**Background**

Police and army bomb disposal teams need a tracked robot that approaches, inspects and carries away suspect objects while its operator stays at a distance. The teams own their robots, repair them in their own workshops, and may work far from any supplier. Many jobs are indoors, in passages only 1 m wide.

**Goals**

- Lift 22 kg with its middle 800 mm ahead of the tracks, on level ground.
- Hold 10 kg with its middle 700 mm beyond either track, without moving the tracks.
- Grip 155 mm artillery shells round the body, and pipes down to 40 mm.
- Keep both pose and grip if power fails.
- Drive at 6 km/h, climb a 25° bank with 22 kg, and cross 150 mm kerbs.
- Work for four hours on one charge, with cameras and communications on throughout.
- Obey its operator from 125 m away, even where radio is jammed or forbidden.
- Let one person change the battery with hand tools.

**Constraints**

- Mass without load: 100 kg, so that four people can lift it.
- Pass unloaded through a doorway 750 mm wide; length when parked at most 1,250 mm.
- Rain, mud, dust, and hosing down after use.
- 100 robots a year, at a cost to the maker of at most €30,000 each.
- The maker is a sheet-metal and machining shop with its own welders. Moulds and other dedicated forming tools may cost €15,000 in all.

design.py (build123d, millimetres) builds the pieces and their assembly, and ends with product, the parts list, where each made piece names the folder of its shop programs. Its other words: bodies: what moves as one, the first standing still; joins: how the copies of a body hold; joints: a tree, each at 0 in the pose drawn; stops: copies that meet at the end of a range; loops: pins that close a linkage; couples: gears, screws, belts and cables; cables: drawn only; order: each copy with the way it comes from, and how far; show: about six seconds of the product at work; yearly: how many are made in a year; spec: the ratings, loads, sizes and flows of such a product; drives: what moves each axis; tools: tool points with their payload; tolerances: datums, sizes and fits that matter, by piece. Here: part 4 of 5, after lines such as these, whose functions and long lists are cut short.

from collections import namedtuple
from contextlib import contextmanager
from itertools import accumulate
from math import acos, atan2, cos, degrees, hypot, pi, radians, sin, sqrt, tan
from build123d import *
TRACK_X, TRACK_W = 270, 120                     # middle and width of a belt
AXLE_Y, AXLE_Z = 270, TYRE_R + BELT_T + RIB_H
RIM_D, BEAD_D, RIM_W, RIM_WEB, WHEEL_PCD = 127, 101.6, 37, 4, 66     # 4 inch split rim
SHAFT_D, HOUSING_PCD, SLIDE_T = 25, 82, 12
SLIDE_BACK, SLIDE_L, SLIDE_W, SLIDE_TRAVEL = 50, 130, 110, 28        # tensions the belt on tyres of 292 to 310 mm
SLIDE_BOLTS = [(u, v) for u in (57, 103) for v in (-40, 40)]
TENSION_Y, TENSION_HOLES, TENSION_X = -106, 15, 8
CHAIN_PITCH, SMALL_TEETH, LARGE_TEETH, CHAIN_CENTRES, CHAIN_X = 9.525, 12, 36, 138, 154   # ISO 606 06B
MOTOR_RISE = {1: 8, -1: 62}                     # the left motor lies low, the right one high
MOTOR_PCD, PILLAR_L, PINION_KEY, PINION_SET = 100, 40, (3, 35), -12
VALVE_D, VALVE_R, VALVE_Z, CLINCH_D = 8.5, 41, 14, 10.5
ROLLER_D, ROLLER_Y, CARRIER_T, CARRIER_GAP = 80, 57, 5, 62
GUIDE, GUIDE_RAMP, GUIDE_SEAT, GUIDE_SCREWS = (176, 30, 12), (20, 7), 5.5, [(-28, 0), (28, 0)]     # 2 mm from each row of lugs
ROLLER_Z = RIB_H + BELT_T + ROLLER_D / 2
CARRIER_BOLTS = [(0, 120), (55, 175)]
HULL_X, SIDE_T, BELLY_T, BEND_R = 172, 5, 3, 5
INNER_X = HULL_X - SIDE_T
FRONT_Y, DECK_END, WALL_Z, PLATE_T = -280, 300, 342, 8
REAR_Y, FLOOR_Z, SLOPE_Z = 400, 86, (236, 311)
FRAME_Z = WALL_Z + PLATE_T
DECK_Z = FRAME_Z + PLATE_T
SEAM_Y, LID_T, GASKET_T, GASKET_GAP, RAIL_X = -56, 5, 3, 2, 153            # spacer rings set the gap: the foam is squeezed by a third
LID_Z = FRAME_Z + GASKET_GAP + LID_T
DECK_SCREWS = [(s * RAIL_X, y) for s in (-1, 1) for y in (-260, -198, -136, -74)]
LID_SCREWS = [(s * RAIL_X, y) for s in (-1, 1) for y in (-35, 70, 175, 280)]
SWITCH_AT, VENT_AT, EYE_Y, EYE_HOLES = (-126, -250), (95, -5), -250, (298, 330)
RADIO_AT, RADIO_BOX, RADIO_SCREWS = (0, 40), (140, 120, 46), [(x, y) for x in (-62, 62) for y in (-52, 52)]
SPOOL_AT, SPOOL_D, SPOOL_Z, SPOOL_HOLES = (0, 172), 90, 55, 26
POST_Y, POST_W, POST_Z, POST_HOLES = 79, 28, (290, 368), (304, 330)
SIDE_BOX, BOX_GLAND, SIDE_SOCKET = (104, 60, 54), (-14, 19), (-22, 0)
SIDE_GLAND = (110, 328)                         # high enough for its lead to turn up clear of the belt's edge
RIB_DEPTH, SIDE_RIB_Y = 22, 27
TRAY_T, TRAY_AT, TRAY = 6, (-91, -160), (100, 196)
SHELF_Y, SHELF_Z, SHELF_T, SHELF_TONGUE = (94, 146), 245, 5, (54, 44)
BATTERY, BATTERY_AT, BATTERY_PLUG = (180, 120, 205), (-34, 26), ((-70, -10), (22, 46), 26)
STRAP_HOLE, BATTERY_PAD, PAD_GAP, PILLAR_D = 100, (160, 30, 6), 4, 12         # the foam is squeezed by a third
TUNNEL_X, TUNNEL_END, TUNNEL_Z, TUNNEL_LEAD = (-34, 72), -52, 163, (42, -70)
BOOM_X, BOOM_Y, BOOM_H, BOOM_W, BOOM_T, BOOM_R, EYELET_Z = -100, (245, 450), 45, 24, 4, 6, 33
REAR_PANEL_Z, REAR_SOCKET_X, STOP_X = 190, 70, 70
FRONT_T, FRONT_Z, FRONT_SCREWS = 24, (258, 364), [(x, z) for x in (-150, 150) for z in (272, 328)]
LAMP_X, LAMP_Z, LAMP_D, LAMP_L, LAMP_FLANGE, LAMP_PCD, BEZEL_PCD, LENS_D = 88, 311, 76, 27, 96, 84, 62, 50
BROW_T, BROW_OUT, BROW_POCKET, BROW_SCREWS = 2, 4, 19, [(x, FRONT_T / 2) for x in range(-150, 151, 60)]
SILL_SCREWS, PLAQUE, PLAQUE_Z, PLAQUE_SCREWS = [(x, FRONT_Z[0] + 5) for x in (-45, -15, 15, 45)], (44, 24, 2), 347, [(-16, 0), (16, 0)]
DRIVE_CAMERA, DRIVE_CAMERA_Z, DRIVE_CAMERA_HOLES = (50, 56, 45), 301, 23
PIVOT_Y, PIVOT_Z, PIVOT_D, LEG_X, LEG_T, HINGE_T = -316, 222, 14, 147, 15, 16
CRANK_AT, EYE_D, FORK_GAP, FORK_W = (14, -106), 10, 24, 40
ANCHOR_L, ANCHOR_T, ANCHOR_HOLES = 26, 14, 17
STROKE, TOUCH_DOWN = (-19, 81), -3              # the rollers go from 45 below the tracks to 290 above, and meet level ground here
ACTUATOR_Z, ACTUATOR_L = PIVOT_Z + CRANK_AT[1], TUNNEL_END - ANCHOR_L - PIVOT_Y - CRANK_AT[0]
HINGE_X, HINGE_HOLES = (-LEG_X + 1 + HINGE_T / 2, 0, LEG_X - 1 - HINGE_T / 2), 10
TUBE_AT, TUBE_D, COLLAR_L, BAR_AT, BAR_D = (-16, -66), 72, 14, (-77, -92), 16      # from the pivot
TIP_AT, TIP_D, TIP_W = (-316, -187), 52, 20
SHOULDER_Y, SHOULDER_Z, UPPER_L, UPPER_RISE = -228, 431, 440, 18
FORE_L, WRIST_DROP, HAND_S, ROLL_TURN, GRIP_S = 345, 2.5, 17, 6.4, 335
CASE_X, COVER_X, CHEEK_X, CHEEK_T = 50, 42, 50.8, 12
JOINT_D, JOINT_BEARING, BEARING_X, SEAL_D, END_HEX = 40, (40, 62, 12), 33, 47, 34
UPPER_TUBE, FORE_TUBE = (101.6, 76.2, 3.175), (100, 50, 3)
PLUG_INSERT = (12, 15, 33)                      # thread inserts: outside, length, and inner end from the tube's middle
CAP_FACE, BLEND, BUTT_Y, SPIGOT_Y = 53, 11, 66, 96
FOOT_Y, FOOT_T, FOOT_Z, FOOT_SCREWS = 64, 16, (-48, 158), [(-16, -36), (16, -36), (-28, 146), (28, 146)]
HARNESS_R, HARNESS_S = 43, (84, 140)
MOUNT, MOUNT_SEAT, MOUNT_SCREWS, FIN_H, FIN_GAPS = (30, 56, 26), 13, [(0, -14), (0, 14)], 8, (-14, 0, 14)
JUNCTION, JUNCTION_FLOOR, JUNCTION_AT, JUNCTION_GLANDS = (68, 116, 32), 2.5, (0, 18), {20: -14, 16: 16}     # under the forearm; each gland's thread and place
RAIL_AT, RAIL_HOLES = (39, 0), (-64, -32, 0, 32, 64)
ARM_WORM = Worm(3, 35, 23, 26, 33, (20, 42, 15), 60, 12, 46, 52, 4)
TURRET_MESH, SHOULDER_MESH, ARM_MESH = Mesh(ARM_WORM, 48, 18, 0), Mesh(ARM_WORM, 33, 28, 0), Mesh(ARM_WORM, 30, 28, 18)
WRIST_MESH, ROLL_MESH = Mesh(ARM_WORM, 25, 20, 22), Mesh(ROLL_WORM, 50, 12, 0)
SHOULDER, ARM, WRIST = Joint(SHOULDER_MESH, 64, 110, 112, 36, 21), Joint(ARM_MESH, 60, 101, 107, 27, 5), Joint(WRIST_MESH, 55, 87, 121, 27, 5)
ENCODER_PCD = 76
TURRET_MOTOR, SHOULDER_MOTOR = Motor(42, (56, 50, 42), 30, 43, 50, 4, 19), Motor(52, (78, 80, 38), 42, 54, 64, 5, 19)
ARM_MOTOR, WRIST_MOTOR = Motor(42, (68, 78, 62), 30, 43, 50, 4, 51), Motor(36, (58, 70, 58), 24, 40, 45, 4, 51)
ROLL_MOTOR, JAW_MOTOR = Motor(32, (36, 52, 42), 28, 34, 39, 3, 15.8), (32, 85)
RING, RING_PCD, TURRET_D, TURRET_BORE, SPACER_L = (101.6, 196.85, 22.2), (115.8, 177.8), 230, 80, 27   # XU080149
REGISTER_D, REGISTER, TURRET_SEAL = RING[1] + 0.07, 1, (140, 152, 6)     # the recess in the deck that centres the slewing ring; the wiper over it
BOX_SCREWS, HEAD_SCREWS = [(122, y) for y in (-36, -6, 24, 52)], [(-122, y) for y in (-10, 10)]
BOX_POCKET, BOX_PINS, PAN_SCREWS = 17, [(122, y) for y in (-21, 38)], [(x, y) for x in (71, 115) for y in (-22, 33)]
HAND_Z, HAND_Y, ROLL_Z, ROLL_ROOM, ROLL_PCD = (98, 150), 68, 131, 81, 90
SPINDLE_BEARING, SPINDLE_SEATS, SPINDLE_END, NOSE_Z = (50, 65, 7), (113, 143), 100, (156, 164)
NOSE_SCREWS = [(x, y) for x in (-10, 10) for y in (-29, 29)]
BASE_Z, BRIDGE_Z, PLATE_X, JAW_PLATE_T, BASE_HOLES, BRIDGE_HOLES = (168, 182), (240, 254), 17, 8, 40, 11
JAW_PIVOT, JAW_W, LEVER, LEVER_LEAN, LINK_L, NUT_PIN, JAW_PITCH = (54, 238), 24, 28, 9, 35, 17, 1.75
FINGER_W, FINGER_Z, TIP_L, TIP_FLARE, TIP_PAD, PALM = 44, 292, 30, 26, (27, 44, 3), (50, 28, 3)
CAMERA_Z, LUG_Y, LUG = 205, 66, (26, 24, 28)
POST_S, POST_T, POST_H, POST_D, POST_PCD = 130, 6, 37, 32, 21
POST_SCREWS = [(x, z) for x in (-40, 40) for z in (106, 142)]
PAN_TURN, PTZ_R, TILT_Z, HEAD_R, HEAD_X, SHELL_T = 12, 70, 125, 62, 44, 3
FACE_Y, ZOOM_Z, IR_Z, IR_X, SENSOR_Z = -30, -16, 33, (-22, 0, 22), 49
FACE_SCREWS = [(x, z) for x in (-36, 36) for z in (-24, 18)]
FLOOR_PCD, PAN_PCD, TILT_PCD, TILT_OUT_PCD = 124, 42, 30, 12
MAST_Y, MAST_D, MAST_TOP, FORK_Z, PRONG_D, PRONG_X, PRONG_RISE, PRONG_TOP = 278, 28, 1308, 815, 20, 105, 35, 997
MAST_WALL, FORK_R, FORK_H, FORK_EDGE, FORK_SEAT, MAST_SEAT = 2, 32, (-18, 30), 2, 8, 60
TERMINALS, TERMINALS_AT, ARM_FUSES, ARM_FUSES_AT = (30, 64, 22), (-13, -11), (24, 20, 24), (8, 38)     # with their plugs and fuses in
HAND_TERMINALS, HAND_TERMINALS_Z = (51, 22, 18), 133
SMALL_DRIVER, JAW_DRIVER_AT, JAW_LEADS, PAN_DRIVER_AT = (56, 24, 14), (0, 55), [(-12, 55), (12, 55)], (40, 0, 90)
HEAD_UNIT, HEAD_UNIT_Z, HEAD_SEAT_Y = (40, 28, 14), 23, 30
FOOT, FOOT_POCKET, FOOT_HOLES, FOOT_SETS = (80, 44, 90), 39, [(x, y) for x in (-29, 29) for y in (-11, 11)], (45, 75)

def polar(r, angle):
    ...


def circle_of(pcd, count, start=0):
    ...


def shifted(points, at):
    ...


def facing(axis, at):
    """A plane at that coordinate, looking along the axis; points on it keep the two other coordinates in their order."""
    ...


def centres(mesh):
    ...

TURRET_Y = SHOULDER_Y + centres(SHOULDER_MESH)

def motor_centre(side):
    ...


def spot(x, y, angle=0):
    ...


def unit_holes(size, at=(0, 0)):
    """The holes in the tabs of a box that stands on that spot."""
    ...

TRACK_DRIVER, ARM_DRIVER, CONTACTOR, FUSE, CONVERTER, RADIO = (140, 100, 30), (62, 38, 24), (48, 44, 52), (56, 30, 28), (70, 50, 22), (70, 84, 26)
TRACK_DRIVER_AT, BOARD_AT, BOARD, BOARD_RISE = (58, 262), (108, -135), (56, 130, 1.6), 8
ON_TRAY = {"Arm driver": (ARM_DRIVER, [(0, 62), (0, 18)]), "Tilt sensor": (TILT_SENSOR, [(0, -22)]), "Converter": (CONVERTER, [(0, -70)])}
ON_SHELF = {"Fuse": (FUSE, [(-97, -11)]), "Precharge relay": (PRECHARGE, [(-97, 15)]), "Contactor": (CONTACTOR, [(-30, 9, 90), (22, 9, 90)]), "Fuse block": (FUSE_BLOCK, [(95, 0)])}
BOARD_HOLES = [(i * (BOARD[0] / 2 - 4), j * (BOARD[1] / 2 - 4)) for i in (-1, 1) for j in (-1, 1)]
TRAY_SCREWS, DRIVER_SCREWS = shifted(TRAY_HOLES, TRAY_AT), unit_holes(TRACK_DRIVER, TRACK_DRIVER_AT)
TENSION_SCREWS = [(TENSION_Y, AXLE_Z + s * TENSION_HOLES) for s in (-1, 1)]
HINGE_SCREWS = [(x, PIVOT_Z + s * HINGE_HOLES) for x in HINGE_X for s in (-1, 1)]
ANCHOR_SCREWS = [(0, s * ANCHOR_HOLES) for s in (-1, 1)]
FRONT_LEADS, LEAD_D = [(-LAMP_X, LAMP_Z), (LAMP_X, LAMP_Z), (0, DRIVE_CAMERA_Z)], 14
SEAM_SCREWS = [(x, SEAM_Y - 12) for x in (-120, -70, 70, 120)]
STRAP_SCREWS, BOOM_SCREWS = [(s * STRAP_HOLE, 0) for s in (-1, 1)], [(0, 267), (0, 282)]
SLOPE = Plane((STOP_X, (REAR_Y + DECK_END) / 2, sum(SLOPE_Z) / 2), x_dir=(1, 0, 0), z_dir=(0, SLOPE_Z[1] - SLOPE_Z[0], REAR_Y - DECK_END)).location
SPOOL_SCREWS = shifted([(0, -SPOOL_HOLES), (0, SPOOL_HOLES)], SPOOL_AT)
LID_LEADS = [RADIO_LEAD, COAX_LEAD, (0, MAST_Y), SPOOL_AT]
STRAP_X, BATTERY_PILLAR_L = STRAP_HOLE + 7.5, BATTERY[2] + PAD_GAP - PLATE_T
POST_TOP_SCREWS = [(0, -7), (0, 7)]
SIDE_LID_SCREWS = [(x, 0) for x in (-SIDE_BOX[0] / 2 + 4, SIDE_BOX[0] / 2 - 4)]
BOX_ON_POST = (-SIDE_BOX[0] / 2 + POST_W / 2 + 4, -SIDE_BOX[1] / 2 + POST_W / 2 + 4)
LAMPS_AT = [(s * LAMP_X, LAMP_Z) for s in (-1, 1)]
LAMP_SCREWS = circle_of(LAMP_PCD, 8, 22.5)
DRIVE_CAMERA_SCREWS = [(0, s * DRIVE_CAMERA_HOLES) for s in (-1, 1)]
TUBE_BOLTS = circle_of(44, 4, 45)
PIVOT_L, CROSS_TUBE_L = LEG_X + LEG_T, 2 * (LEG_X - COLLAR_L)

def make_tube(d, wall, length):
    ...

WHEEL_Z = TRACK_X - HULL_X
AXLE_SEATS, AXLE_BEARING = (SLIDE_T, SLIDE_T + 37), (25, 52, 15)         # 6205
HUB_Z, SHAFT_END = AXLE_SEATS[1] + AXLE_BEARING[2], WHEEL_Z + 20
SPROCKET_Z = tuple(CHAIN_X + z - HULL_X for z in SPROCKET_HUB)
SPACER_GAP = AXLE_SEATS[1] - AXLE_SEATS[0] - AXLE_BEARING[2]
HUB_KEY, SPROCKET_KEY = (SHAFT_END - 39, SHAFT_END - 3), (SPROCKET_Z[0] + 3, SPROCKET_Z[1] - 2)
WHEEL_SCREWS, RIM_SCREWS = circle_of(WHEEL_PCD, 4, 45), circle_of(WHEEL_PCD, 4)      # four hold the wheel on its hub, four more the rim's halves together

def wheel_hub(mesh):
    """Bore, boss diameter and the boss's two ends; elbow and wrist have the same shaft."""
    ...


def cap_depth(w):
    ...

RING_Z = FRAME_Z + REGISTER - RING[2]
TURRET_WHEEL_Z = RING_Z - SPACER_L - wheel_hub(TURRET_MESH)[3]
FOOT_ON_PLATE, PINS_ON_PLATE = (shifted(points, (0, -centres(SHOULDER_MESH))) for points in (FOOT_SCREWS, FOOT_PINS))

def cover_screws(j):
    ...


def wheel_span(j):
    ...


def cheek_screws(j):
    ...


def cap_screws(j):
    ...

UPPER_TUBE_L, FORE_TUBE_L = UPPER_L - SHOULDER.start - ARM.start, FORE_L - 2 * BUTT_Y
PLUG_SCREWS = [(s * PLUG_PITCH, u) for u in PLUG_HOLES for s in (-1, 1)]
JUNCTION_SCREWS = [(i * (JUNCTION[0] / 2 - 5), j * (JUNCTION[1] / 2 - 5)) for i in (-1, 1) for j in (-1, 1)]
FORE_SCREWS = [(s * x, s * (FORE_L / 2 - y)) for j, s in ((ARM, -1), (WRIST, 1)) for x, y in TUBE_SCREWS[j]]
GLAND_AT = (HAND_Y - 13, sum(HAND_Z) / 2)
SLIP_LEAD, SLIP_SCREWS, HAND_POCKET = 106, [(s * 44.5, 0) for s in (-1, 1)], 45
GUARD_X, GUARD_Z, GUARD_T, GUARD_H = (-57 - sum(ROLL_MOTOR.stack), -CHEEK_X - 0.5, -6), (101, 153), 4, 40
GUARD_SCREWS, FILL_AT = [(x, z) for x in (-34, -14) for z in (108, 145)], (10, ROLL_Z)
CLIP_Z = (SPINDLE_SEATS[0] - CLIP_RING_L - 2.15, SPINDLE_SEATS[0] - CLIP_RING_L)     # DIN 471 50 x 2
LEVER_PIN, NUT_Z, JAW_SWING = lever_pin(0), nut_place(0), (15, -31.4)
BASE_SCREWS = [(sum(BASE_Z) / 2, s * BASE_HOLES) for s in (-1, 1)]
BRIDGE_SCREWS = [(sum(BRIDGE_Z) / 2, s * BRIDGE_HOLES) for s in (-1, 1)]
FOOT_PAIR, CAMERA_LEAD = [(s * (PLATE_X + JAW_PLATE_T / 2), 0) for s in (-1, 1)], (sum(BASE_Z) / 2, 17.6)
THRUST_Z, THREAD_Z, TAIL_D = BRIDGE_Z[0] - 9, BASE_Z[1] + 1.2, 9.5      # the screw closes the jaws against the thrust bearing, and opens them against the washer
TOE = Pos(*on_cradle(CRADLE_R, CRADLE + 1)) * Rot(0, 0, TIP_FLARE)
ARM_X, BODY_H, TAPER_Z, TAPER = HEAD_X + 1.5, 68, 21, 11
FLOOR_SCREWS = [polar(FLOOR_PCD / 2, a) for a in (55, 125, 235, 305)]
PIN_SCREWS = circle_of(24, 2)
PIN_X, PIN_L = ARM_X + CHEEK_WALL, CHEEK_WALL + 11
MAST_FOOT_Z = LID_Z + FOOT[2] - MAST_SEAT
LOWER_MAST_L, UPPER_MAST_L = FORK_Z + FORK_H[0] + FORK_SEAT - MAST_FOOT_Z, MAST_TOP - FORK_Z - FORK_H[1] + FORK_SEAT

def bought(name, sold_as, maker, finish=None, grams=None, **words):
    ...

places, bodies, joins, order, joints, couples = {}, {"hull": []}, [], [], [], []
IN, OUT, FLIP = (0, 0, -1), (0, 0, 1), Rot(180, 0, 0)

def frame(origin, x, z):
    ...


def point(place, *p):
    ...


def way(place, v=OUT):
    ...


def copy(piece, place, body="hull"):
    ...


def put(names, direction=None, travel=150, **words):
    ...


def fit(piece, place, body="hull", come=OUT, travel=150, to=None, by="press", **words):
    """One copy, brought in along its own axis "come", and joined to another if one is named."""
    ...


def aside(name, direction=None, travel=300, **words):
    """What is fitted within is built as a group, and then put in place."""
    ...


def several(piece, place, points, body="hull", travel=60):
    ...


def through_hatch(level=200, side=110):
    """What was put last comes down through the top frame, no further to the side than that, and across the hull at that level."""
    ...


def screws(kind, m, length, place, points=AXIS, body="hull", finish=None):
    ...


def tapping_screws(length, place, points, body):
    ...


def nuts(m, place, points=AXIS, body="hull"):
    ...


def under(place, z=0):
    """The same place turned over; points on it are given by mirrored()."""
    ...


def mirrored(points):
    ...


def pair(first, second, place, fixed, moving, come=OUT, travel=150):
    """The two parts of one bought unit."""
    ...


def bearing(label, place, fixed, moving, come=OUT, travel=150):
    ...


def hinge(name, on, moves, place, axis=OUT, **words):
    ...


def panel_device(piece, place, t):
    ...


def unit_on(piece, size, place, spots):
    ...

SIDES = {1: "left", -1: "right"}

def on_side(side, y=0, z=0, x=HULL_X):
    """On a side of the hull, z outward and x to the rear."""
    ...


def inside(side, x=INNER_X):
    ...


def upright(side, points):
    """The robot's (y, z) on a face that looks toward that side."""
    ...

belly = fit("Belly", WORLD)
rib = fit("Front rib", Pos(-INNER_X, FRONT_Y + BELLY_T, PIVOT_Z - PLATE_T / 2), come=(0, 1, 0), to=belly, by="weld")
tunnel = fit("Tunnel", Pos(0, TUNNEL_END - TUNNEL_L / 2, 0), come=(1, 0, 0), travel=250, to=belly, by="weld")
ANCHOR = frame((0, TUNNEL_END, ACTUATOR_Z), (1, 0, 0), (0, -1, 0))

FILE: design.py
joins.append([fit("Tunnel end", ANCHOR * Pos(0, 0, -PLATE_T), come=(0, 1, 0), travel=300, to=tunnel, by="weld"), belly, "weld"])
walls = {side: fit(f"{label.title()} hull side", on_side(1, x=INNER_X if side > 0 else -HULL_X), come=(0, 0, side), to=belly, by="weld") for side, label in SIDES.items()}
for side, wall in walls.items():
    fit("Side rib", frame((side * INNER_X, SIDE_RIB_Y + side * PLATE_T / 2, FLOOR_Z + BELLY_T), OUT, (0, -side, 0)), come=(1, 0, 0), travel=300, to=wall, by="weld")
SHELF = Pos(0, sum(SHELF_Y) / 2, SHELF_Z + SHELF_T)
shelf = fit("Shelf", SHELF * Pos(0, 0, -SHELF_T))
top_frame = fit("Top frame", Pos(0, 0, WALL_Z), to=belly, by="weld")
joins += [[piece, wall, "weld"] for piece in (top_frame, rib, shelf) for wall in walls.values()]

FRONT = frame((0, FRONT_Y, 0), (1, 0, 0), (0, -1, 0))
fit("Actuator lead seal", under(Pos(*TUNNEL_LEAD, TUNNEL_Z)), come=IN, travel=200, to=tunnel)
for at in FRONT_LEADS:
    fit("Lead seal", FRONT * Pos(*at, -BELLY_T), come=IN, travel=20, to=belly)
    through_hatch()
with aside("front", way(FRONT)):
    fit("Front housing", FRONT)
    for at, lens, module in zip(LAMPS_AT, ("Infrared lens", "Clear lens"), ("Infrared module", "Lamp module")):
        lamp = FRONT * Pos(*at, FRONT_T)
        with aside(lens.lower(), way(FRONT)):
            cup = fit("Lamp body", lamp)
            fit(module, lamp * Pos(0, 0, 8), to=cup, by="glue")
            fit("Lens seal", lamp * Pos(0, 0, LAMP_L - 4))      # squeezed 20%
            fit(lens, lamp * Pos(0, 0, LAMP_L - 3))
            fit("Lamp bezel", lamp * Pos(0, 0, LAMP_L))
            screws("Button", 3, 10, lamp * Pos(0, 0, LAMP_L + 4), circle_of(BEZEL_PCD, 4), finish="stainless steel")
        screws("Button", 3, 12, lamp * Pos(0, 0, 7), LAMP_SCREWS)
    eye = FRONT * Pos(0, DRIVE_CAMERA_Z, FRONT_T)
    with aside("drive camera", way(FRONT)):
        case = fit("Drive camera case", eye)
        fit("Drive camera", eye, come=IN, to=case, by="glue")
    screws("Cap", 4, 12, under(eye, -5), DRIVE_CAMERA_SCREWS)
    fit("Front plaque", plaque := FRONT * Pos(0, PLAQUE_Z, FRONT_T))
    screws("Button", 3, 8, plaque * Pos(0, 0, PLAQUE[2]), PLAQUE_SCREWS)
    fit("Brow", brow := Pos(0, FRONT_Y, FRONT_Z[1]))
    screws("Button", 4, 10, brow * Pos(0, 0, BROW_T), mirrored(BROW_SCREWS), finish="stainless steel")
screws("Cap", 6, 16, under(FRONT, -BELLY_T), mirrored(FRONT_SCREWS))
through_hatch()
screws("Button", 4, 35, FRONT * Pos(0, 0, FRONT_T), SILL_SCREWS)
nuts(4, under(FRONT, -BELLY_T), mirrored(SILL_SCREWS))
through_hatch()

# ---------------------------------------------------------------- Outrigger
PIVOT = on_side(1, PIVOT_Y, PIVOT_Z, 0)
ACTUATOR = ANCHOR * Pos(0, 0, ANCHOR_L)


def pin_eye(z, body):
    eye = ACTUATOR * Pos(0, 0, z) * Plane.ZY.location
    fit("Shoulder screw", eye * Pos(0, 0, FORK_W / 2), body, travel=50)
    nuts(8, under(eye, -FORK_W / 2), body=body)


with aside("actuator", path=[[0, -1, 0], [0, 0, 11], [0, -260, 0]]):
    fit("Actuator anchor", on_side(1, TUNNEL_END, ACTUATOR_Z, 0))
    actuator = pair("Outrigger actuator", "Outrigger actuator rod", ACTUATOR, "actuator", "actuator rod")
    pin_eye(0, "hull")
screws("Button", 6, 20, under(ANCHOR, -PLATE_T), ANCHOR_SCREWS)
with aside("hinge", (0, -1, 0)):                # the rod lines its blocks up while they are screwed on
    fit("Pivot rod", PIVOT, "outrigger")
    for x in HINGE_X:
        fit("Hinge block", PIVOT * Pos(0, 0, x), travel=330)
screws("Cap", 6, 16, under(FRONT, -BELLY_T), mirrored(HINGE_SCREWS))
through_hatch()
with aside("cross tube", (0, -1, -0.5)):        # TIG welded in a jig
    tube = fit("Cross tube", PIVOT * Pos(*TUBE_AT, -CROSS_TUBE_L / 2), "outrigger")
    for side in SIDES:
        fit("Cross tube plug", on_side(-side, PIVOT_Y + TUBE_AT[0], PIVOT_Z + TUBE_AT[1], -LEG_X), "outrigger", IN, to=tube, by="weld")
    for x in (-FORK_W / 2, FORK_GAP / 2):
        fit("Crank lug", PIVOT * Pos(0, 0, x), "outrigger", (0.6, -0.8, 0), to=tube, by="weld")
pin_eye(ACTUATOR_L, "outrigger")
fit("Cross bar", PIVOT * Pos(*BAR_AT), "outrigger", (-1, 0, 0))
legs = []
for side, label in SIDES.items():
    legs.append(fit("Outrigger leg", PIVOT * Pos(0, 0, LEG_X if side > 0 else -PIVOT_L), "outrigger", (0, 0, side)))
    face = on_side(side, PIVOT_Y, PIVOT_Z, PIVOT_L)
    screws("Button", 8, 30, face, upright(side, shifted(TUBE_BOLTS, TUBE_AT)), "outrigger")
    screws("Button", 6, 25, face, upright(side, [BAR_AT]), "outrigger")
    fit(bought("Wide washer", "wide washer DIN 9021 M6", lambda: make_tube(18, 5.8, 1.6), "zinc steel", 3), face, "outrigger")
    screws("Button", 6, 12, face * Pos(0, 0, 1.6), body="outrigger")
    tip = face * Pos(*upright(side, [TIP_AT])[0])
    pair("Tip roller sleeve", "Tip roller", tip, "outrigger", f"{label} tip roller")
    screws("Button", 8, 45, tip * Pos(0, 0, TIP_W), body="outrigger")
    nuts(8, under(tip, -LEG_T), body="outrigger")
    hinge(f"{label} tip roller", "outrigger", f"{label} tip roller", tip)
hinge("outrigger", "hull", "outrigger", PIVOT, IN)
hinge("actuator", "hull", "actuator", ACTUATOR, (1, 0, 0))
joints.append({"name": "outrigger drive", "type": "slide", "on": "actuator", "moves": "actuator rod", "at": point(ACTUATOR, 0, 0, ACTUATOR_L - 30), "axis": way(ACTUATOR), "range": list(STROKE)})

# ---------------------------------------------------------------- Fittings on the hull's walls
for side in SIDES:
    fit("Towing eye", frame((side * HULL_X, EYE_Y, 0), (side, 0, 0), (0, -side, 0)), come=(1, 0, 0))
    screws("Cap", 6, 16, inside(side), upright(-side, [(EYE_Y, z) for z in EYE_HOLES]))
    through_hatch()
    fit("Tension block", on_side(side, TENSION_Y, AXLE_Z))
    screws("Cap", 6, 20, inside(side), upright(-side, TENSION_SCREWS))
    through_hatch()
POST = Pos(HULL_X + POST_W / 2, POST_Y, 0)
SIDE_BOX_AT = POST * Pos(-BOX_ON_POST[0], -BOX_ON_POST[1], POST_Z[1])
fit("Side post", POST, come=(1, 0, 0))
screws("Cap", 6, 16, inside(1), mirrored([(POST_Y, z) for z in POST_HOLES]))
through_hatch()
fit("Gland", on_side(1, *SIDE_GLAND))
REAR = frame((0, REAR_Y, REAR_PANEL_Z), (1, 0, 0), (0, 1, 0))
for x, piece in ((-REAR_SOCKET_X, "Panel socket"), (0, "Rear camera"), (REAR_SOCKET_X, "Panel socket")):
    panel_device(piece, REAR * Pos(x, 0), BELLY_T)
panel_device("Stop button", SLOPE, BELLY_T)

# ---------------------------------------------------------------- Electrics on the floor and the shelf
FLOOR = Pos(0, 0, FLOOR_Z + BELLY_T)
UNITS, BOARD_SEAT = FLOOR * Pos(*TRAY_AT, TRAY_T), FLOOR * Pos(*BOARD_AT)
with aside("tray", path=[[0, 0, 3], [0, 12, 0], [0, 0, 300]]):
    fit("Tray", UNITS * Pos(0, 0, -TRAY_T))
    for piece, (size, spots) in ON_TRAY.items():
        unit_on(piece, size, UNITS, spots)
screws("Button", 6, 10, under(FLOOR, -BELLY_T), mirrored(TRAY_SCREWS))
screws("Button", 3, 20, under(BOARD_SEAT, -BELLY_T), BOARD_HOLES)
several("Board spacer", BOARD_SEAT, BOARD_HOLES)
fit("Controller board", BOARD_SEAT * Pos(0, 0, BOARD_RISE), travel=300)      # conformally coated
nuts(3, BOARD_SEAT * Pos(0, 0, BOARD_RISE + BOARD[2]), BOARD_HOLES)
for piece, (size, spots) in ON_SHELF.items():
    unit_on(piece, size, SHELF, spots)

# ---------------------------------------------------------------- Axles
for side, label in SIDES.items():
    for y, body in ((-AXLE_Y, f"{label} idler"), (AXLE_Y, f"{label} track")):
        axle = on_side(side, y, AXLE_Z)
        for at in SLIDE_BOLTS:
            fit("Clinch nut", under(axle * Pos(*at), -SIDE_T), travel=15, to=walls[side])
            through_hatch()
        with aside(f"{body} axle", way(axle)):
            housing = fit("Axle housing", axle)
            fit("Shaft seal", axle * Pos(0, 0, HUB_Z + 1), to=housing)
            outer = bearing("Wheel bearing", axle * Pos(0, 0, AXLE_SEATS[1]), "hull", body, IN)
            fit("Outer spacer", axle * Pos(0, 0, AXLE_SEATS[1] - SPACER_GAP), come=IN)
            fit("Inner spacer", axle * Pos(0, 0, AXLE_SEATS[1] - SPACER_GAP), body, IN)
            inner = bearing("Wheel bearing", axle * Pos(0, 0, AXLE_SEATS[0]), "hull", body, IN)
            fit("Axle slide", axle, come=IN)
            screws("Countersunk", 6, 20, under(axle), circle_of(HOUSING_PCD, 4, 45))
            shaft = fit("Drive shaft" if y > 0 else "Idler shaft", axle, body, IN)
            joins += [[rings[k], to, "press"] for rings in (outer, inner) for k, to in enumerate((housing, shaft))]
            fit("Hub key", axle * Pos(SHAFT_D / 2 - 4, 0, sum(HUB_KEY) / 2), body, (1, 0, 0), 40)
            fit("Wheel hub", axle, body)
            fit("End washer", axle * Pos(0, 0, SHAFT_END + 1), body)
            screws("Button", 8, 20, axle * Pos(0, 0, SHAFT_END + 6), body=body)
        several("Flange bolt", axle * Pos(0, 0, SLIDE_T), SLIDE_BOLTS, travel=30)
        hinge(body, "hull", body, axle * Pos(0, 0, WHEEL_Z), (0, 0, side))
    push = frame((side * (HULL_X + TENSION_X), SLIDE_L - AXLE_Y + 60, AXLE_Z), (0, 0, 1), (0, 1, 0))
    fit("Tension screw", push, travel=65)       # a key reaches it along the wall; the slide's four bolts then keep the setting
    fit("Sprocket key", axle * Pos(SHAFT_D / 2 - 4, 0, sum(SPROCKET_KEY) / 2), body, (1, 0, 0), 20)
    through_hatch()
    fit("Large sprocket", axle * Pos(0, 0, CHAIN_X - HULL_X), body, None, path=[[-side * 56, 0, 0], [0, 0, 60], [0, -55, 0], [0, 0, 250]])
    fit("End washer", under(axle, SPROCKET_Z[0]), body, travel=40)
    through_hatch()
    screws("Button", 8, 20, under(axle, SPROCKET_Z[0] - 5), body=body)
    through_hatch()

# ---------------------------------------------------------------- Track drives
fit("Battery frame", PACK := FLOOR * Pos(*BATTERY_AT), travel=300)       # it reaches under the left motor
fit("Track driver", FLOOR * Pos(*TRACK_DRIVER_AT), come=None, path=[[0, 0, 5], [-TRACK_DRIVER_AT[0], 0, 0], [0, -40, 0], [0, 0, 300]])
screws("Button", 4, 12, under(FLOOR, -BELLY_T), mirrored(DRIVER_SCREWS))
nuts(4, FLOOR * Pos(0, 0, 3), DRIVER_SCREWS)
through_hatch(side=90)
for k, (side, label) in enumerate(SIDES.items(), 1):
    motor = on_side(side, *motor_centre(side), INNER_X - PILLAR_L) * Rot(0, 0, -side * MOTOR_RISE[side])
    with aside(f"{label} motor", path=[[-side * 27, 0, 0], [0, -105 if side > 0 else 5, 0], [0, 0, 300]]):
        pair("Track motor", "Track motor shaft", motor, "hull", body := f"{label} pinion")
        fit("Pinion key", motor * Pos(8 - 3, 0, sum(PINION_KEY) / 2), body, (1, 0, 0), 20)
        fit("Small sprocket", pinion := motor * Pos(0, 0, CHAIN_X - INNER_X + PILLAR_L), body)
        screws("Set", 5, 6, pinion * frame((-8 - 6, 0, PINION_SET), OUT, (-1, 0, 0)), body=body)
        several("Motor standoff", motor, circle_of(MOTOR_PCD, 4))
    screws("Button", 6, 16, motor * Pos(0, 0, PILLAR_L + SIDE_T), circle_of(MOTOR_PCD, 4))
    fit("Chain", on_side(side, AXLE_Y, AXLE_Z, CHAIN_X) * Rot(0, 0, 180 - side * MOTOR_RISE[side]), come=None, in_place="opened")
    hinge(f"{label} pinion", "hull", f"{label} pinion", motor, (0, 0, side))
    couples.append({"follows": f"{label} pinion", "drive": f"{label} track", "between": [f"Small sprocket-{k}", f"Large sprocket-{k}"], "belt": f"Chain-{k}"})

# ---------------------------------------------------------------- Road rollers, wheels and belts
for k, (side, label) in enumerate(SIDES.items(), 1):
    plates = [HULL_X + CARRIER_GAP, HULL_X + 2 * CARRIER_GAP + CARRIER_T]
    bolts, axles = upright(side, CARRIER_BOLTS), upright(side, [(s * ROLLER_Y, ROLLER_Z) for s in (-1, 1)])
    carrier = lambda x: fit("Carrier plate", on_side(1, x=x if side > 0 else -x - CARRIER_T), come=(0, 0, side))
    several("Carrier pillar", on_side(side), bolts)
    with aside(f"{label} carrier", (side, 0, 0)):
        carrier(plates[0])
        several("Carrier pillar", on_side(side, x=plates[0] + CARRIER_T), bolts)
        for at, end in zip(axles, ("front", "rear")):
            pair("Road roller sleeve", "Road roller", hub := on_side(side, x=plates[0] + CARRIER_T) * Pos(*at), "hull", body := f"{label} {end} roller")
            hinge(body, "hull", body, hub, (0, 0, side))
        carrier(plates[1])
        screws("Hexagon", 8, 80, face := on_side(side, x=plates[1] + CARRIER_T), axles)
        several("Nut M8", inside(side, plates[0]), mirrored(axles), travel=25)       # with threadlocker
        for strip in (on_side(side, 0, ROLLER_Z, plates[1] + CARRIER_T), on_side(-side, 0, ROLLER_Z, -plates[0])):
            fit("Belt guide", strip)
            screws("Button", 4, 10, strip * Pos(0, 0, GUIDE_SEAT), GUIDE_SCREWS)
    fit("Carrier cap", face * Pos(*bolts[0]))
    screws("Hexagon", 10, 160, face * Pos(0, 0, 3), bolts[:1])
    screws("Hexagon", 10, 160, face, bolts[1:])
    nuts(10, inside(side), mirrored(bolts))
    for y, body in ((-AXLE_Y, f"{label} idler"), (AXLE_Y, f"{label} track")):
        wheel = on_side(side, y, AXLE_Z, TRACK_X)
        with aside(f"{body} wheel", way(wheel)):
            tyre = fit("Tyre", wheel, body)
            rim = fit("Rim half", wheel * FLIP, body, to=tyre)      # the beads are tight on their seats
            fit("Valve hole plug", wheel * FLIP * frame((BEAD_D / 2 - 0.5, 0, VALVE_Z), OUT, (-1, 0, 0)), body, None, to=rim, path=[way(wheel, (-8, 0, 0)), way(wheel, (0, 0, -60))])
            rim = fit("Rim half", wheel, body, to=tyre)
            screws("Button", 6, 20, wheel * Pos(0, 0, RIM_WEB), RIM_SCREWS, body)
            nuts(6, under(wheel, -RIM_WEB), RIM_SCREWS, body)
            fit("Tyre valve", wheel, body, None, to=rim, path=[way(wheel, (-8, 0, 0)), way(wheel, (0, 0, 60))])     # part of the inner tube
        screws("Cap", 8, 20, wheel * Pos(0, 0, RIM_WEB), WHEEL_SCREWS, body)
    carcass = fit("Belt carcass", belt := on_side(side, 0, AXLE_Z, TRACK_X), come=None, in_place="wound")
    fit("Track belt", belt, come=None, to=carcass, by="overmould", in_place="wound")
    couples.append({"follows": f"{label} idler", "drive": f"{label} track", "between": [f"Tyre-{2 * k - 1}", f"Tyre-{2 * k}"], "belt": carcass})

several("Battery pillar", PACK * Pos(0, 0, PLATE_T + BATTERY_PILLAR_L / 2), STRAP_SCREWS, travel=300)
screws("Button", 6, 25, under(PACK, -BELLY_T), STRAP_SCREWS)


# ---------------------------------------------------------------- Worm drives; phi is the angle from the case's y to the wheel's first tooth
def worm_axis(case, mesh):
    return case * frame((mesh.offset, 0, centres(mesh)), (0, 0, -1), (0, 1, 0))


def worm_label(mesh):
    return "Worm" if mesh.worm is ARM_WORM else "Roll worm"


def far_worm_bearing(name, case, body, mesh):
    """It can't pass the wheel, so it goes in first."""
    return bearing(f"{worm_label(mesh)} bearing", worm_axis(case, mesh) * Pos(0, 0, mesh.worm.seat), body, f"{name} worm", IN, 110)[1]


def fit_worm(name, case, body, mesh, phi, far):
    """The worm is screwed in through the wheel's throat, while a drift in the motor's bore backs the far bearing."""
    w, axis, label = mesh.worm, worm_axis(case, mesh), worm_label(mesh)
    screwed = {} if mesh is TURRET_MESH else {"lead": round(pi * w.module, 4), "at": point(axis)}
    worm = fit(label, axis * Rot(0, 0, mesh.teeth * (phi - 90)), f"{name} worm", IN, w.tail + CAP_FACE + 2, far, **screwed)
    joins.append([bearing(f"{label} bearing", axis * FLIP * Pos(0, 0, w.seat), body, f"{name} worm", travel=40)[1], worm, "press"])
    cap = under(axis, -w.seat - w.bearing[2] - cap_depth(w))
    fit(f"{label} shim", cap * Pos(0, 0, -cap_depth(w)), body)
    fit(f"{label} cap", cap, body)
    screws("Button", w.screw, 4 * w.screw, cap * Pos(0, 0, 5), circle_of(w.pcd, 4, 45), body)
    if w is ARM_WORM:
        fit("Grease nipple", cap * Pos(0, 0, 5), body, travel=20)
    hinge(f"{name} worm", body, f"{name} worm", axis)
    return worm


def fit_motor(name, label, motor, case, body, mesh, phi, y):
    flange = worm_axis(case, mesh) * Pos(0, 0, y)
    put(names := [copy(f"{label} motor", flange, body), copy(f"{label} motor shaft", flange * Rot(0, 0, mesh.teeth * (phi - 90)), f"{name} worm")], way(flange))
    screws("Cap", motor.screw, {3: 12, 4: 16, 5: 16}[motor.screw], flange * Pos(0, 0, 6), circle_of(motor.pcd, 4, 45), body)
    return names


def gear_case(name, label, j, case, body, link, phi, sense):
    """A pitch joint's case with its worm, wheel, shaft, cover and encoder; the shaft belongs to the link with the cheeks."""
    box = fit(f"{label} case", case, body)
    shaft = case * Rot(phi, 0, 0) * Plane.YZ.location
    far = bearing("Joint bearing", shaft * Pos(0, 0, BEARING_X), body, link, IN)
    cone = far_worm_bearing(name, case, body, j.mesh)
    with aside(f"{name} shaft", way(shaft, IN)):
        spindle = fit("Shoulder shaft" if j is SHOULDER else "Arm shaft", shaft, link)
        fit("Joint encoder ring", shaft * Pos(0, 0, 2.6 - BEARING_X), link, IN, to=spindle, by="glue")
        wheel = fit(f"{label} wheel", shaft * Pos(0, 0, j.mesh.offset), link)             # the flats drive; retaining compound fills their play, so that it adds no backlash
        if j is SHOULDER:
            fit("Shoulder sleeve", shaft * Pos(0, 0, wheel_span(j)[1]), link)
    lid = case * Plane.YZ.location * Pos(0, 0, -CASE_X)
    with aside(f"{name} cover", way(shaft, IN)):
        cover = fit(f"{label} cover", lid, body)
        near = bearing("Joint bearing", lid * Pos(0, 0, CASE_X - BEARING_X - JOINT_BEARING[2]), body, link)
        fit("Joint encoder", lid * Pos(0, 0, CASE_X - BEARING_X), body)
        screws("Button", 3, 8, lid * Pos(0, 0, CASE_X - BEARING_X + 2), circle_of(ENCODER_PCD, 3, 90), body)
    screws("Countersunk", 4, 16, under(lid), cover_screws(j), body)
    # The seals follow the pressing: through their empty bores a sleeve backs the far inner ring and drives the near one.
    fit("Shaft seal", shaft * Pos(0, 0, CASE_X - 4), body, travel=30, to=box)
    fit("Shaft seal", under(lid, 4), body, travel=30, to=cover)
    worm = fit_worm(name, case, body, j.mesh, phi, cone)
    joins.extend([[far[0], box, "press"], [near[0], cover, "press"], [far[1], spindle, "press"], [near[1], spindle, "press"]])
    couples.append({"follows": f"{name} worm", "drive": name, "ratio": sense * j.mesh.teeth, "between": [worm, wheel]})


def cheek_places(at, along):
    return [frame(Vector(at) + Vector(s * CHEEK_X, 0, 0), along, (s, 0, 0)) for s in SIDES]


def fit_cheeks(label, j, at, along, body):
    for place in cheek_places(at, along):
        fit(f"{label} cheek", place, body)
        fit(f"{label} hub cap", place * Pos(0, 0, CHEEK_T), body)
        screws("Countersunk", 4, 30 if j is SHOULDER else 16, place * Pos(0, 0, CHEEK_T + j.cap), cap_screws(j), body)


def bolt_cheeks(j, at, along, body, length):
    for place in cheek_places(at, along):
        screws("Countersunk", 8, length, place * Pos(0, 0, CHEEK_T), cheek_screws(j), body)


# ---------------------------------------------------------------- Deck, turret and shoulder
UPPER_WAY, HAND_WAY = Vector(0, *polar(1, UPPER_RISE)), Vector(0, *polar(1, 180 + WRIST_DROP))
SHOULDER_AT = Vector(0, SHOULDER_Y, SHOULDER_Z)
ELBOW_AT = SHOULDER_AT + UPPER_WAY * UPPER_L
WRIST_AT = ELBOW_AT + Vector(0, -FORE_L, centres(ARM_MESH) - centres(WRIST_MESH))
SHOULDER_CASE, ELBOW_CASE, WRIST_CASE = frame(SHOULDER_AT, (1, 0, 0), (0, 1, 0)), frame(ELBOW_AT, (-1, 0, 0), OUT), Pos(WRIST_AT)
TURRET, TURRET_CASE = Pos(0, TURRET_Y, FRAME_Z), frame((0, TURRET_Y, TURRET_WHEEL_Z), IN, (1, 0, 0))
FOOT_PLUG = frame((0, TURRET_Y + HARNESS_R, SHOULDER_Z - FOOT_Y + FOOT_T), (-1, 0, 0), OUT)
motors = {}
with aside("deck", OUT):
    deck = fit("Deck", Pos(0, 0, FRAME_Z))
    panel_device("Main switch", Pos(*SWITCH_AT, DECK_Z), PLATE_T)
    fit("Seam bar", Pos(0, 0, WALL_Z), come=IN)
    screws("Countersunk", 5, 16, Pos(0, 0, DECK_Z), SEAM_SCREWS)
    fit("Turret seal", TURRET * Pos(0, 0, PLATE_T - TURRET_SEAL[2]), to=deck)
    pair("Slewing outer ring", "Slewing inner ring", slewing := Pos(0, TURRET_Y, RING_Z), "hull", "turret", IN)
    screws("Countersunk", 6, 40, TURRET * Pos(0, 0, PLATE_T), circle_of(RING_PCD[1], 8, 22.5))
    nuts(6, under(slewing), circle_of(RING_PCD[1], 8, 22.5))
    with aside("turret", OUT):
        plate = fit("Turret plate", TURRET, "turret")
        for at in PINS_ON_PLATE:
            fit("Dowel", TURRET * Pos(*at, PLATE_T + 1), "turret", travel=30, to=plate)
        with aside("shoulder case", OUT):
            gear_case("shoulder", "Shoulder", SHOULDER, SHOULDER_CASE, "turret", "upper arm", 90 + UPPER_RISE, 1)
            fit("Harness plug", FOOT_PLUG, "turret")
        screws("Countersunk", 8, 20, under(TURRET, PLATE_T + 1), mirrored(FOOT_ON_PLATE), "turret")
        motors["shoulder"] = fit_motor("shoulder", "Shoulder", SHOULDER_MOTOR, SHOULDER_CASE, "turret", SHOULDER_MESH, 90 + UPPER_RISE, FOOT_Y)
        fit_cheeks("Shoulder", SHOULDER, SHOULDER_AT, UPPER_WAY, "upper arm")
    with aside("turret spacer", IN):
        spacer = fit("Turret spacer", slewing * Pos(0, 0, -SPACER_L), "turret")
        fit("Turret encoder ring", slewing * Pos(0, 0, -11), "turret", IN, to=spacer, by="glue")
    wheel = fit("Turret wheel", TURRET_CASE * Plane.YZ.location, "turret", travel=200)
    screws("Cap", 6, 80, TURRET_CASE * Plane.YZ.location * Pos(0, 0, wheel_hub(TURRET_MESH)[3]), circle_of(RING_PCD[0], 8), "turret")
    with aside("turret drive", (1, 0, 0)):
        fit("Turret box", TURRET_CASE)
        worm = fit_worm("turret", TURRET_CASE, "hull", TURRET_MESH, 0, far_worm_bearing("turret", TURRET_CASE, "hull", TURRET_MESH))
        motors["turret"] = fit_motor("turret", "Turret", TURRET_MOTOR, TURRET_CASE, "hull", TURRET_MESH, 0, FOOT_Y)
    for at in BOX_PINS:
        fit("Dowel", TURRET * Pos(*at, -PLATE_T), travel=30, to=deck)
    fit("Turret encoder", TURRET, come=(-1, 0, 0))
    screws("Countersunk", 6, 20, TURRET * Pos(0, 0, PLATE_T), BOX_SCREWS + HEAD_SCREWS)
    fit("Grease pan", trough := Pos(0, TURRET_Y, TURRET_WHEEL_Z), come=IN)
    screws("Button", 4, 10, under(trough, -28), mirrored(PAN_SCREWS))
    couples.append({"follows": "turret worm", "drive": "turret", "ratio": -TURRET_MESH.teeth, "between": [worm, wheel]})
screws("Button", 6, 16, Pos(0, 0, DECK_Z), DECK_SCREWS)

# ---------------------------------------------------------------- Battery: it goes in once the deck's leads are plugged in through its bay
# To change it, raise the arm (on the charging lead, if the pack is flat), take off lid and strap, and lift it by its handle.
fit("Battery", PACK, travel=300)
strap = PACK * Pos(0, 0, BATTERY[2] + PAD_GAP)
with aside("battery strap", OUT):
    bar = fit("Battery strap", strap)
    fit("Battery pad", strap * Pos(0, 0, -BATTERY_PAD[2]), come=IN, to=bar, by="glue")      # at its free thickness
screws("Button", 6, 20, strap * Pos(0, 0, PLATE_T), STRAP_SCREWS)

# ---------------------------------------------------------------- Lid
LID = Pos(0, 0, LID_Z)
fit("Lid gasket", Pos(0, 0, FRAME_Z - (GASKET_T - GASKET_GAP) / 2), come=None, path=[[0, 0, 2], [0, 12, 0], [0, 0, 200]])      # at its free thickness, in the middle of the gap
several("Lid spacer", Pos(0, 0, FRAME_Z), LID_SCREWS)
with aside("lid", path=[[0, 0, 1], [0, 10, 0], [0, 0, 200]]):
    lid = fit("Lid", LID * Pos(0, 0, -LID_T))
    for at in LID_LEADS:
        fit("Cable bush", LID * Pos(*at, -LID_T), come=IN, to=lid)
    unit_on("Radio", RADIO, LID, [RADIO_AT])
    fit("Radio box", LID * Pos(*RADIO_AT))
    screws("Button", 5, 16, under(LID, -LID_T), mirrored(shifted(RADIO_SCREWS, RADIO_AT)))
    reel = pair("Tether spool", "Tether drum", REEL := LID * Pos(*SPOOL_AT), "hull", "tether drum")
    hinge("tether drum", "hull", "tether drum", REEL * Pos(0, 0, SPOOL_Z), (1, 0, 0), holds_by=reel)
    screws("Button", 6, 12, under(LID, -LID_T), mirrored(SPOOL_SCREWS))
    fit("Mast foot", LID * Pos(0, MAST_Y))
    screws("Countersunk", 6, 20, under(LID, -LID_T), mirrored(shifted(FOOT_HOLES, (0, MAST_Y))))
    fit("Vent", LID * Pos(*VENT_AT))
    boom = fit("Tether boom", BOOM_AT := LID * Pos(BOOM_X, 0))
    screws("Countersunk", 6, 20, under(BOOM_AT, -LID_T), mirrored(BOOM_SCREWS))
    nuts(6, BOOM_AT * Pos(0, 0, BOOM_T), BOOM_SCREWS)
    for s, y in zip((-1, 1), BOOM_Y):
        fit("Eyelet", BOOM_AT * frame((0, y, EYELET_Z), (1, 0, 0), (0, s, 0)), travel=20, to=boom, by="glue")
screws("Button", 6, 16, LID, LID_SCREWS)
with aside("side box", OUT):
    fit("Side box", SIDE_BOX_AT)
    fit("Gland", under(SIDE_BOX_AT * Pos(*BOX_GLAND)))
screws("Cap", 5, 16, POST * Pos(0, 0, POST_Z[1] + 4), POST_TOP_SCREWS)
fit("Side lid", SIDE_BOX_AT * Pos(0, 0, SIDE_BOX[2]))
screws("Button", 4, 12, SIDE_BOX_AT * Pos(0, 0, SIDE_BOX[2] + 4), SIDE_LID_SCREWS)
fit("Accessory socket", SIDE_BOX_AT * Pos(*SIDE_SOCKET, SIDE_BOX[2] + 4))

# ---------------------------------------------------------------- Upper arm and forearm
UPPER = frame(SHOULDER_AT + UPPER_WAY * SHOULDER.start, (1, 0, 0), UPPER_WAY)
ARM_PLUGS = [UPPER * frame((s * CHEEK_X, 0, z), (0, 0, s), (s, 0, 0)) for s, z in zip((-1, 1), HARNESS_S)]
with aside("upper tube", OUT):
    fit("Upper tube", UPPER, "upper arm")
    for name, socket, end in zip(("shoulder", "elbow"), ARM_PLUGS, (UPPER, under(UPPER, UPPER_TUBE_L))):
        fit("Harness plug", socket, "upper arm")
        fit("Socket nut", under(socket, -UPPER_TUBE[2]), "upper arm", None, path=[way(socket, (0, 0, -12)), way(end, (0, 0, -110))])
        with aside(f"{name} plug", way(end, IN), 150):      # the tube's wall then keeps the inserts in
            fit("Tube plug", end, "upper arm")
            for wall_face in (facing("+X", PLUG_INSERT[2]), facing("-X", -PLUG_INSERT[2])):
                put([copy("Thread insert", end * wall_face(*p), "upper arm") for p in PLUG_SCREWS], way(end * wall_face(0, 0)), 30)
bolt_cheeks(SHOULDER, SHOULDER_AT, UPPER_WAY, "upper arm", 30)
FORE = frame(ELBOW_AT + Vector(0, -FORE_L / 2, centres(ARM_MESH)), (1, 0, 0), (0, -1, 0))
FORE_TOP = Pos(point(FORE, 0, FORE_TUBE[1] / 2, 0))
BOX = under(FORE_TOP, -FORE_TUBE[1]) * Pos(*JUNCTION_AT)
BOX_GLANDS = [BOX * frame((JUNCTION[0] / 2, y, JUNCTION[2] / 2), (0, 1, 0), (1, 0, 0)) for y in JUNCTION_GLANDS.values()]
with aside("forearm", OUT):
    fit("Forearm tube", FORE, "forearm")
    for name, label, j, motor, case, link, phi in (("elbow", "Arm", ARM, ARM_MOTOR, ELBOW_CASE, "upper arm", -UPPER_RISE),
                                                   ("wrist", "Wrist", WRIST, WRIST_MOTOR, WRIST_CASE, "hand", 180 + WRIST_DROP)):
        with aside(f"{name} case", way(case, (0, -1, 0))):
            gear_case(name, label, j, case, "forearm", link, phi, -1)
            motors[name] = fit_motor(name, label, motor, case, "forearm", j.mesh, phi, SPIGOT_Y)
    screws("Button", 6, 12, FORE_TOP, mirrored(FORE_SCREWS), "forearm")
    screws("Button", 6, 12, under(FORE_TOP, -FORE_TUBE[1]), FORE_SCREWS, "forearm")
    with aside("junction box", way(BOX)):
        box, floor = fit("Junction box", BOX, "forearm"), BOX * Pos(0, 0, JUNCTION[2] - JUNCTION_FLOOR)
        for piece, at in (("Terminal block", TERMINALS_AT), ("Arm fuses", ARM_FUSES_AT)):
            fit(piece, under(floor * Pos(*at)), "forearm", to=box, by="glue")
        for piece, place in zip(("Harness gland", "Hand lead gland"), BOX_GLANDS):
            fit(piece, place, "forearm", travel=20)
    screws("Cap", 3, 35, BOX * Pos(0, 0, JUNCTION[2]), JUNCTION_SCREWS, "forearm")
    fit("Accessory mount", FORE_TOP, "forearm")
    screws("Cap", 3, 16, FORE_TOP * Pos(0, 0, MOUNT_SEAT), MOUNT_SCREWS, "forearm")
    fit("Accessory rail", FORE_TOP * Pos(*RAIL_AT), "forearm")
    screws("Countersunk", 3, 10, FORE_TOP * Pos(*RAIL_AT, 6), [(0, y) for y in RAIL_HOLES], "forearm")
fit_cheeks("Arm", ARM, ELBOW_AT, -UPPER_WAY, "upper arm")
bolt_cheeks(ARM, ELBOW_AT, -UPPER_WAY, "upper arm", 30)

# ---------------------------------------------------------------- Hand, pan-tilt camera and gripper
HAND = frame(WRIST_AT + HAND_WAY * HAND_S, (1, 0, 0), HAND_WAY)
GRIPPER = HAND * Rot(0, 0, ROLL_TURN)
ROLL_CASE = HAND * frame((0, 0, ROLL_Z), OUT, (0, -1, 0))
CAMERA_POST = HAND * frame((0, HAND_Y, POST_S), (1, 0, 0), (0, 1, 0))
PAN = CAMERA_POST * Pos(0, 0, POST_H - 2) * Rot(0, 0, PAN_TURN)
HEAD = PAN * Pos(0, 0, TILT_Z)
LEFT, RIGHT, AHEAD = HEAD * Plane.YZ.location, HEAD * Plane.YZ.location * Rot(0, 180, 0), HEAD * Plane.XZ.location
FLAT = GRIPPER * frame((0, 0, 0), OUT, (-1, 0, 0))
HAND_PLUGS = [HAND * frame((s * CHEEK_X, *GLAND_AT), look, (s, 0, 0)) for s, look in zip(SIDES, (IN, (0, -1, 0)))]
fit_cheeks("Wrist", WRIST, WRIST_AT, HAND_WAY, "hand")

with aside("hand", tuple(HAND_WAY)):
    housing = fit("Roll housing", HAND, "hand")
    rear = bearing("Spindle bearing", HAND * Pos(0, 0, SPINDLE_SEATS[0]), "hand", "gripper")
    race = far_worm_bearing("wrist roll", ROLL_CASE, "hand", ROLL_MESH)
    with aside("spindle", way(HAND), 100):
        spindle = fit("Spindle", GRIPPER, "gripper")
        cover = fit("Roll cover", HAND, "hand", IN)
        front = bearing("Spindle bearing", HAND * Pos(0, 0, SPINDLE_SEATS[1]), "hand", "gripper", IN)
        fit("Spindle key", GRIPPER * Pos(25 - 3.5, 0, ROLL_Z), "gripper", (1, 0, 0), 40)
        wheel = fit("Roll wheel", GRIPPER * Pos(0, 0, ROLL_Z), "gripper", IN)
    screws("Countersunk", 4, 12, HAND * Pos(0, 0, HAND_Z[1] + 5), circle_of(ROLL_PCD, 4, 45), "hand")
    fit("Clip ring", GRIPPER * Pos(0, 0, CLIP_Z[1]), "gripper", IN)
    fit("Circlip", GRIPPER * Pos(0, 0, CLIP_Z[1] - 2), "gripper", IN, to=spindle, by="snap")
    _, rotor = pair("Slip ring", "Slip ring rotor", HAND, "hand", "gripper", IN)
    screws("Button", 4, 10, under(HAND, HAND_Z[0] - 3), SLIP_SCREWS, "hand")
    worm = fit_worm("wrist roll", ROLL_CASE, "hand", ROLL_MESH, 180 + ROLL_TURN, race)
    joins += [[rear[0], housing, "press"], [front[0], cover, "press"], [rear[1], spindle, "press"], [front[1], spindle, "press"], [rotor, spindle, "glue"]]
    couples.append({"follows": "wrist roll worm", "drive": "wrist roll", "ratio": ROLL_MESH.teeth, "between": [worm, wheel]})
    motors["wrist roll"] = fit_motor("wrist roll", "Roll", ROLL_MOTOR, ROLL_CASE, "hand", ROLL_MESH, 180 + ROLL_TURN, CHEEK_X)
    guard = HAND * frame((0, -HAND_Y - GUARD_T, 0), (1, 0, 0), (0, 1, 0))
    screws("Button", 6, 8, under(guard, GUARD_T), [FILL_AT], "hand")
    fit("Motor guard", guard, "hand", IN)
    screws("Countersunk", 5, 12, under(guard), GUARD_SCREWS, "hand")
    for socket in HAND_PLUGS:
        fit("Angle plug", socket, "hand")
    fit("Hand terminal block", HAND * frame((0, HAND_POCKET, HAND_TERMINALS_Z), (1, 0, 0), (0, 1, 0)), "hand", to=housing, by="glue")
    fit("Small driver", driver := under(HAND * Pos(*JAW_DRIVER_AT), HAND_Z[0]), "hand")
    screws("Button", 3, 8, driver * Pos(0, 0, 3), unit_holes(SMALL_DRIVER), "hand")
    post = fit("Camera post", CAMERA_POST, "hand")
    fit("Pan seal", PAN * Pos(0, 0, -6), "hand", travel=30, to=post)
    screws("Button", 5, 12, CAMERA_POST * Pos(0, 0, POST_T), [(x, POST_S - z) for x, z in POST_SCREWS], "hand")
    with aside("pan drive", way(PAN)):
        fit("Camera floor", PAN, "camera")
        put(motors.setdefault("pan", [copy("Pan servo output", PAN * Pos(0, 0, 4) * Rot(0, 0, -PAN_TURN), "hand"), copy("Pan servo", PAN * Pos(0, 0, 4), "camera")]), way(PAN))
        screws("Button", 3, 10, under(PAN), mirrored(circle_of(PAN_PCD, 3, 30)), "camera")
        fit("Small driver", driver := PAN * Pos(0, 0, 4) * spot(*PAN_DRIVER_AT), "camera")
        screws("Button", 3, 8, driver * Pos(0, 0, 3), unit_holes(SMALL_DRIVER), "camera")
    screws("Cap", 3, 35, CAMERA_POST * Pos(0, 0, POST_H + 30), circle_of(POST_PCD, 3, 90), "hand")
    with aside("camera", way(PAN)):
        body = fit("Camera body", PAN, "camera")
        with aside("camera head", way(PAN)):
            head = fit("Camera head", HEAD, "head")
            servo = LEFT * Pos(0, 0, HEAD_X - SHELL_T) * Rot(0, 180, 0)
            put(motors.setdefault("tilt", [copy("Tilt servo output", servo, "camera"), copy("Tilt servo", servo, "head")]),
                path=[[26 * v for v in way(RIGHT)], [120 * v for v in way(AHEAD)]])
            screws("Countersunk", 3, 10, LEFT * Pos(0, 0, HEAD_X), circle_of(TILT_PCD, 3, 90), "head")
            fit("Head controller", tabs := AHEAD * Pos(0, HEAD_UNIT_Z, -HEAD_SEAT_Y), "head", None, path=[way(AHEAD, (0, 2, 5)), way(AHEAD, (0, 0, 120))])
            tapping_screws(13, tabs * Pos(0, 0, 3), unit_holes(HEAD_UNIT), "head")
            fit("Tilt seal", LEFT * Pos(0, 0, (HEAD_X + ARM_X) / 2), "camera", travel=20)      # squeezed 17% between head and arm
            tilt = bearing("Tilt bearing", RIGHT * Pos(0, 0, HEAD_X - 5), "head", "camera")
            fit("Zoom camera", HEAD, "head", (0, -1, 0))
            screws("Button", 3, 10, under(AHEAD, -34), [(x, -ZOOM_Z) for x in (-12, 12)], "head")
            with aside("camera face", way(AHEAD)):      # face and floor close on formed-in-place silicone gaskets, which aren't drawn
                face = fit("Camera face", HEAD, "head")
                fit("Camera window", AHEAD * Pos(0, ZOOM_Z, 17 - FACE_Y), "head", IN, to=face, by="glue")
                for x in IR_X:
                    fit("Infrared lamp", AHEAD * Pos(x, IR_Z, -FACE_Y), "head", IN, to=face, by="glue")
                fit("Light sensor", AHEAD * Pos(0, SENSOR_Z, -FACE_Y), "head", IN, to=face, by="glue")
            tapping_screws(13, AHEAD * Pos(0, 0, 3 - FACE_Y), FACE_SCREWS, "head")
        pin = fit("Tilt pin", under(RIGHT, PIN_X + 3), "camera", IN)
        fit("Tilt liner", under(RIGHT, PIN_X + 3), "camera", IN, 30, to=pin)
        tapping_screws(9.5, RIGHT * Pos(0, 0, PIN_X + 3), PIN_SCREWS, "camera")
        screws("Cap", 3, 12, LEFT * Pos(0, 0, PIN_X), circle_of(TILT_OUT_PCD, 3, 90), "camera")
        joins += [[tilt[0], head, "glue"], [tilt[1], pin, "press"]]
        for end in (LEFT, RIGHT):
            fit("Pivot cap", end * Pos(0, 0, PTZ_R - 4), "camera", to=body, by="glue")       # set in silicone, to be prised out
    tapping_screws(13, under(PAN), mirrored(FLOOR_SCREWS), "camera")

    put(motors.setdefault("grip", [copy("Jaw motor", GRIPPER, "gripper"), copy("Jaw motor shaft", GRIPPER, "jaw screw")]), way(HAND))
    fit("Gripper base", GRIPPER, "gripper")
    screws("Cap", 5, 20, GRIPPER * Pos(0, 0, BASE_Z[1] - 5.5), NOSE_SCREWS, "gripper")
    fit("Jaw washer", GRIPPER * Pos(0, 0, BASE_Z[1]), "gripper")
    with aside("jaw screw", way(HAND)):
        screw = fit("Jaw screw", GRIPPER, "jaw screw")
        with aside("jaw nut", way(HAND, IN)):
            nut = fit("Jaw nut", FLAT * Pos(NUT_Z, 0), "jaw nut")
            for s in SIDES:
                fit("Link pin", FLAT * Pos(NUT_Z, s * NUT_PIN, -16), "jaw nut", to=nut)
        put([race := copy("Thrust bearing shaft ring", GRIPPER * Pos(0, 0, THRUST_Z), "jaw screw"), washer := copy("Thrust bearing housing ring", GRIPPER * Pos(0, 0, THRUST_Z + 6), "gripper")], way(HAND))
    joins.append([washer, bridge := fit("Gripper bridge", GRIPPER, "gripper"), "glue"])
    for name, flat in (("upper", FLAT), ("lower", FLAT * FLIP)):
        with aside(f"{name} jaw", way(flat, (0, 1, 0))):
            jaw = fit("Jaw", flat, f"{name} jaw")
            fit("Jaw pad", flat, f"{name} jaw", (0, -1, 0), to=jaw, by="glue")
            fit("Tip pad", flat * TOE * frame((TIP_L - TIP_PAD[0] / 2, 0, 0), (1, 0, 0), (0, -1, 0)), f"{name} jaw", travel=30, to=jaw, by="glue")
            fit("Link pin", flat * Pos(*LEVER_PIN, -16), f"{name} jaw", to=jaw)
            for end in (flat * Pos(*JAW_PIVOT[::-1]), flat * Pos(*JAW_PIVOT[::-1]) * FLIP):
                fit("Jaw bush", under(end, JAW_W / 2 + 4.8), f"{name} jaw", IN, to=jaw)
        link = flat * Pos(NUT_Z, NUT_PIN) * Rot(0, 0, degrees(atan2(LEVER_PIN[1] - NUT_PIN, LEVER_PIN[0] - NUT_Z)))
        for label, end in (("near", link), ("far", link * FLIP)):
            fit("Jaw link", end * Pos(0, 0, JAW_W / 2 + 0.4), f"{name} links")
        hinge(f"{name} links", "jaw nut", f"{name} links", link)
    jaw_plates = []
    for flat in (FLAT, FLAT * FLIP):
        jaw_plates.append(fit("Gripper plate", flat * Pos(0, 0, PLATE_X), "gripper"))
        screws("Button", 6, 20, flat * Pos(0, 0, PLATE_X + JAW_PLATE_T), BASE_SCREWS, "gripper")
        screws("Button", 5, 20, flat * Pos(0, 0, PLATE_X + JAW_PLATE_T), BRIDGE_SCREWS, "gripper")
    for s in SIDES:
        pin = fit("Jaw pin", FLAT * Pos(JAW_PIVOT[1], s * JAW_PIVOT[0], -25), "gripper")
        joins += [[pin, plate, "press"] for plate in jaw_plates]
    fit("Palm pad", GRIPPER * Pos(0, 0, BRIDGE_Z[1]), "gripper", to=bridge, by="glue")
    # The camera sits on the left plate, and looks past it between the jaws
    for piece, foot in (("Gripper lug", frame((0, LUG_Y, CAMERA_Z), (1, 0, 0), (0, 1, 0))), ("Gripper camera", frame((PLATE_X + JAW_PLATE_T, 0, CAMERA_Z), (0, -1, 0), (1, 0, 0)))):
        fit(piece, GRIPPER * foot, "gripper", None, path=[way(GRIPPER * foot, (0, 0, 2)), way(GRIPPER, (150, 0, 0))])
        screws("Button", 3, 10, GRIPPER * foot * Pos(0, 0, 3), FOOT_PAIR, "gripper")
bolt_cheeks(WRIST, WRIST_AT, HAND_WAY, "hand", 25)

# ---------------------------------------------------------------- Mast: TIG welded in a jig
MAST = Pos(0, MAST_Y, 0)
with aside("mast", OUT):
    fork = fit("Mast fork", MAST * Pos(0, 0, FORK_Z) * Plane.XZ.location)
    fit("Lower mast", MAST * Pos(0, 0, MAST_FOOT_Z), come=IN, to=fork, by="weld")
    tops = [fit("Upper mast", MAST * Pos(0, 0, MAST_TOP - UPPER_MAST_L), to=fork, by="weld")]
    for s in SIDES:
        run, rise = polar(1, PRONG_RISE)
        arm = fit("Prong arm", MAST * frame((s * FORK_R * run, 0, FORK_Z + FORK_R * rise), (-s * rise, 0, run), (s * run, 0, rise)), to=fork, by="weld")
        tops.append(fit("Prong", MAST * frame((s * PRONG_X, 0, PRONG_TOP), (-s, 0, 0), IN), come=IN, to=arm, by="weld"))
fit("Top antenna", MAST * Pos(0, 0, MAST_TOP), to=tops[0], by="glue")
for s, tube in zip(SIDES, tops[1:]):
    fit("Side antenna", MAST * Pos(s * PRONG_X, 0, PRONG_TOP), to=tube, by="glue")
screws("Set", 8, 10, frame((0, MAST_Y + MAST_D / 2 + 10, LID_Z), (1, 0, 0), (0, 1, 0)), [(0, -z) for z in FOOT_SETS])
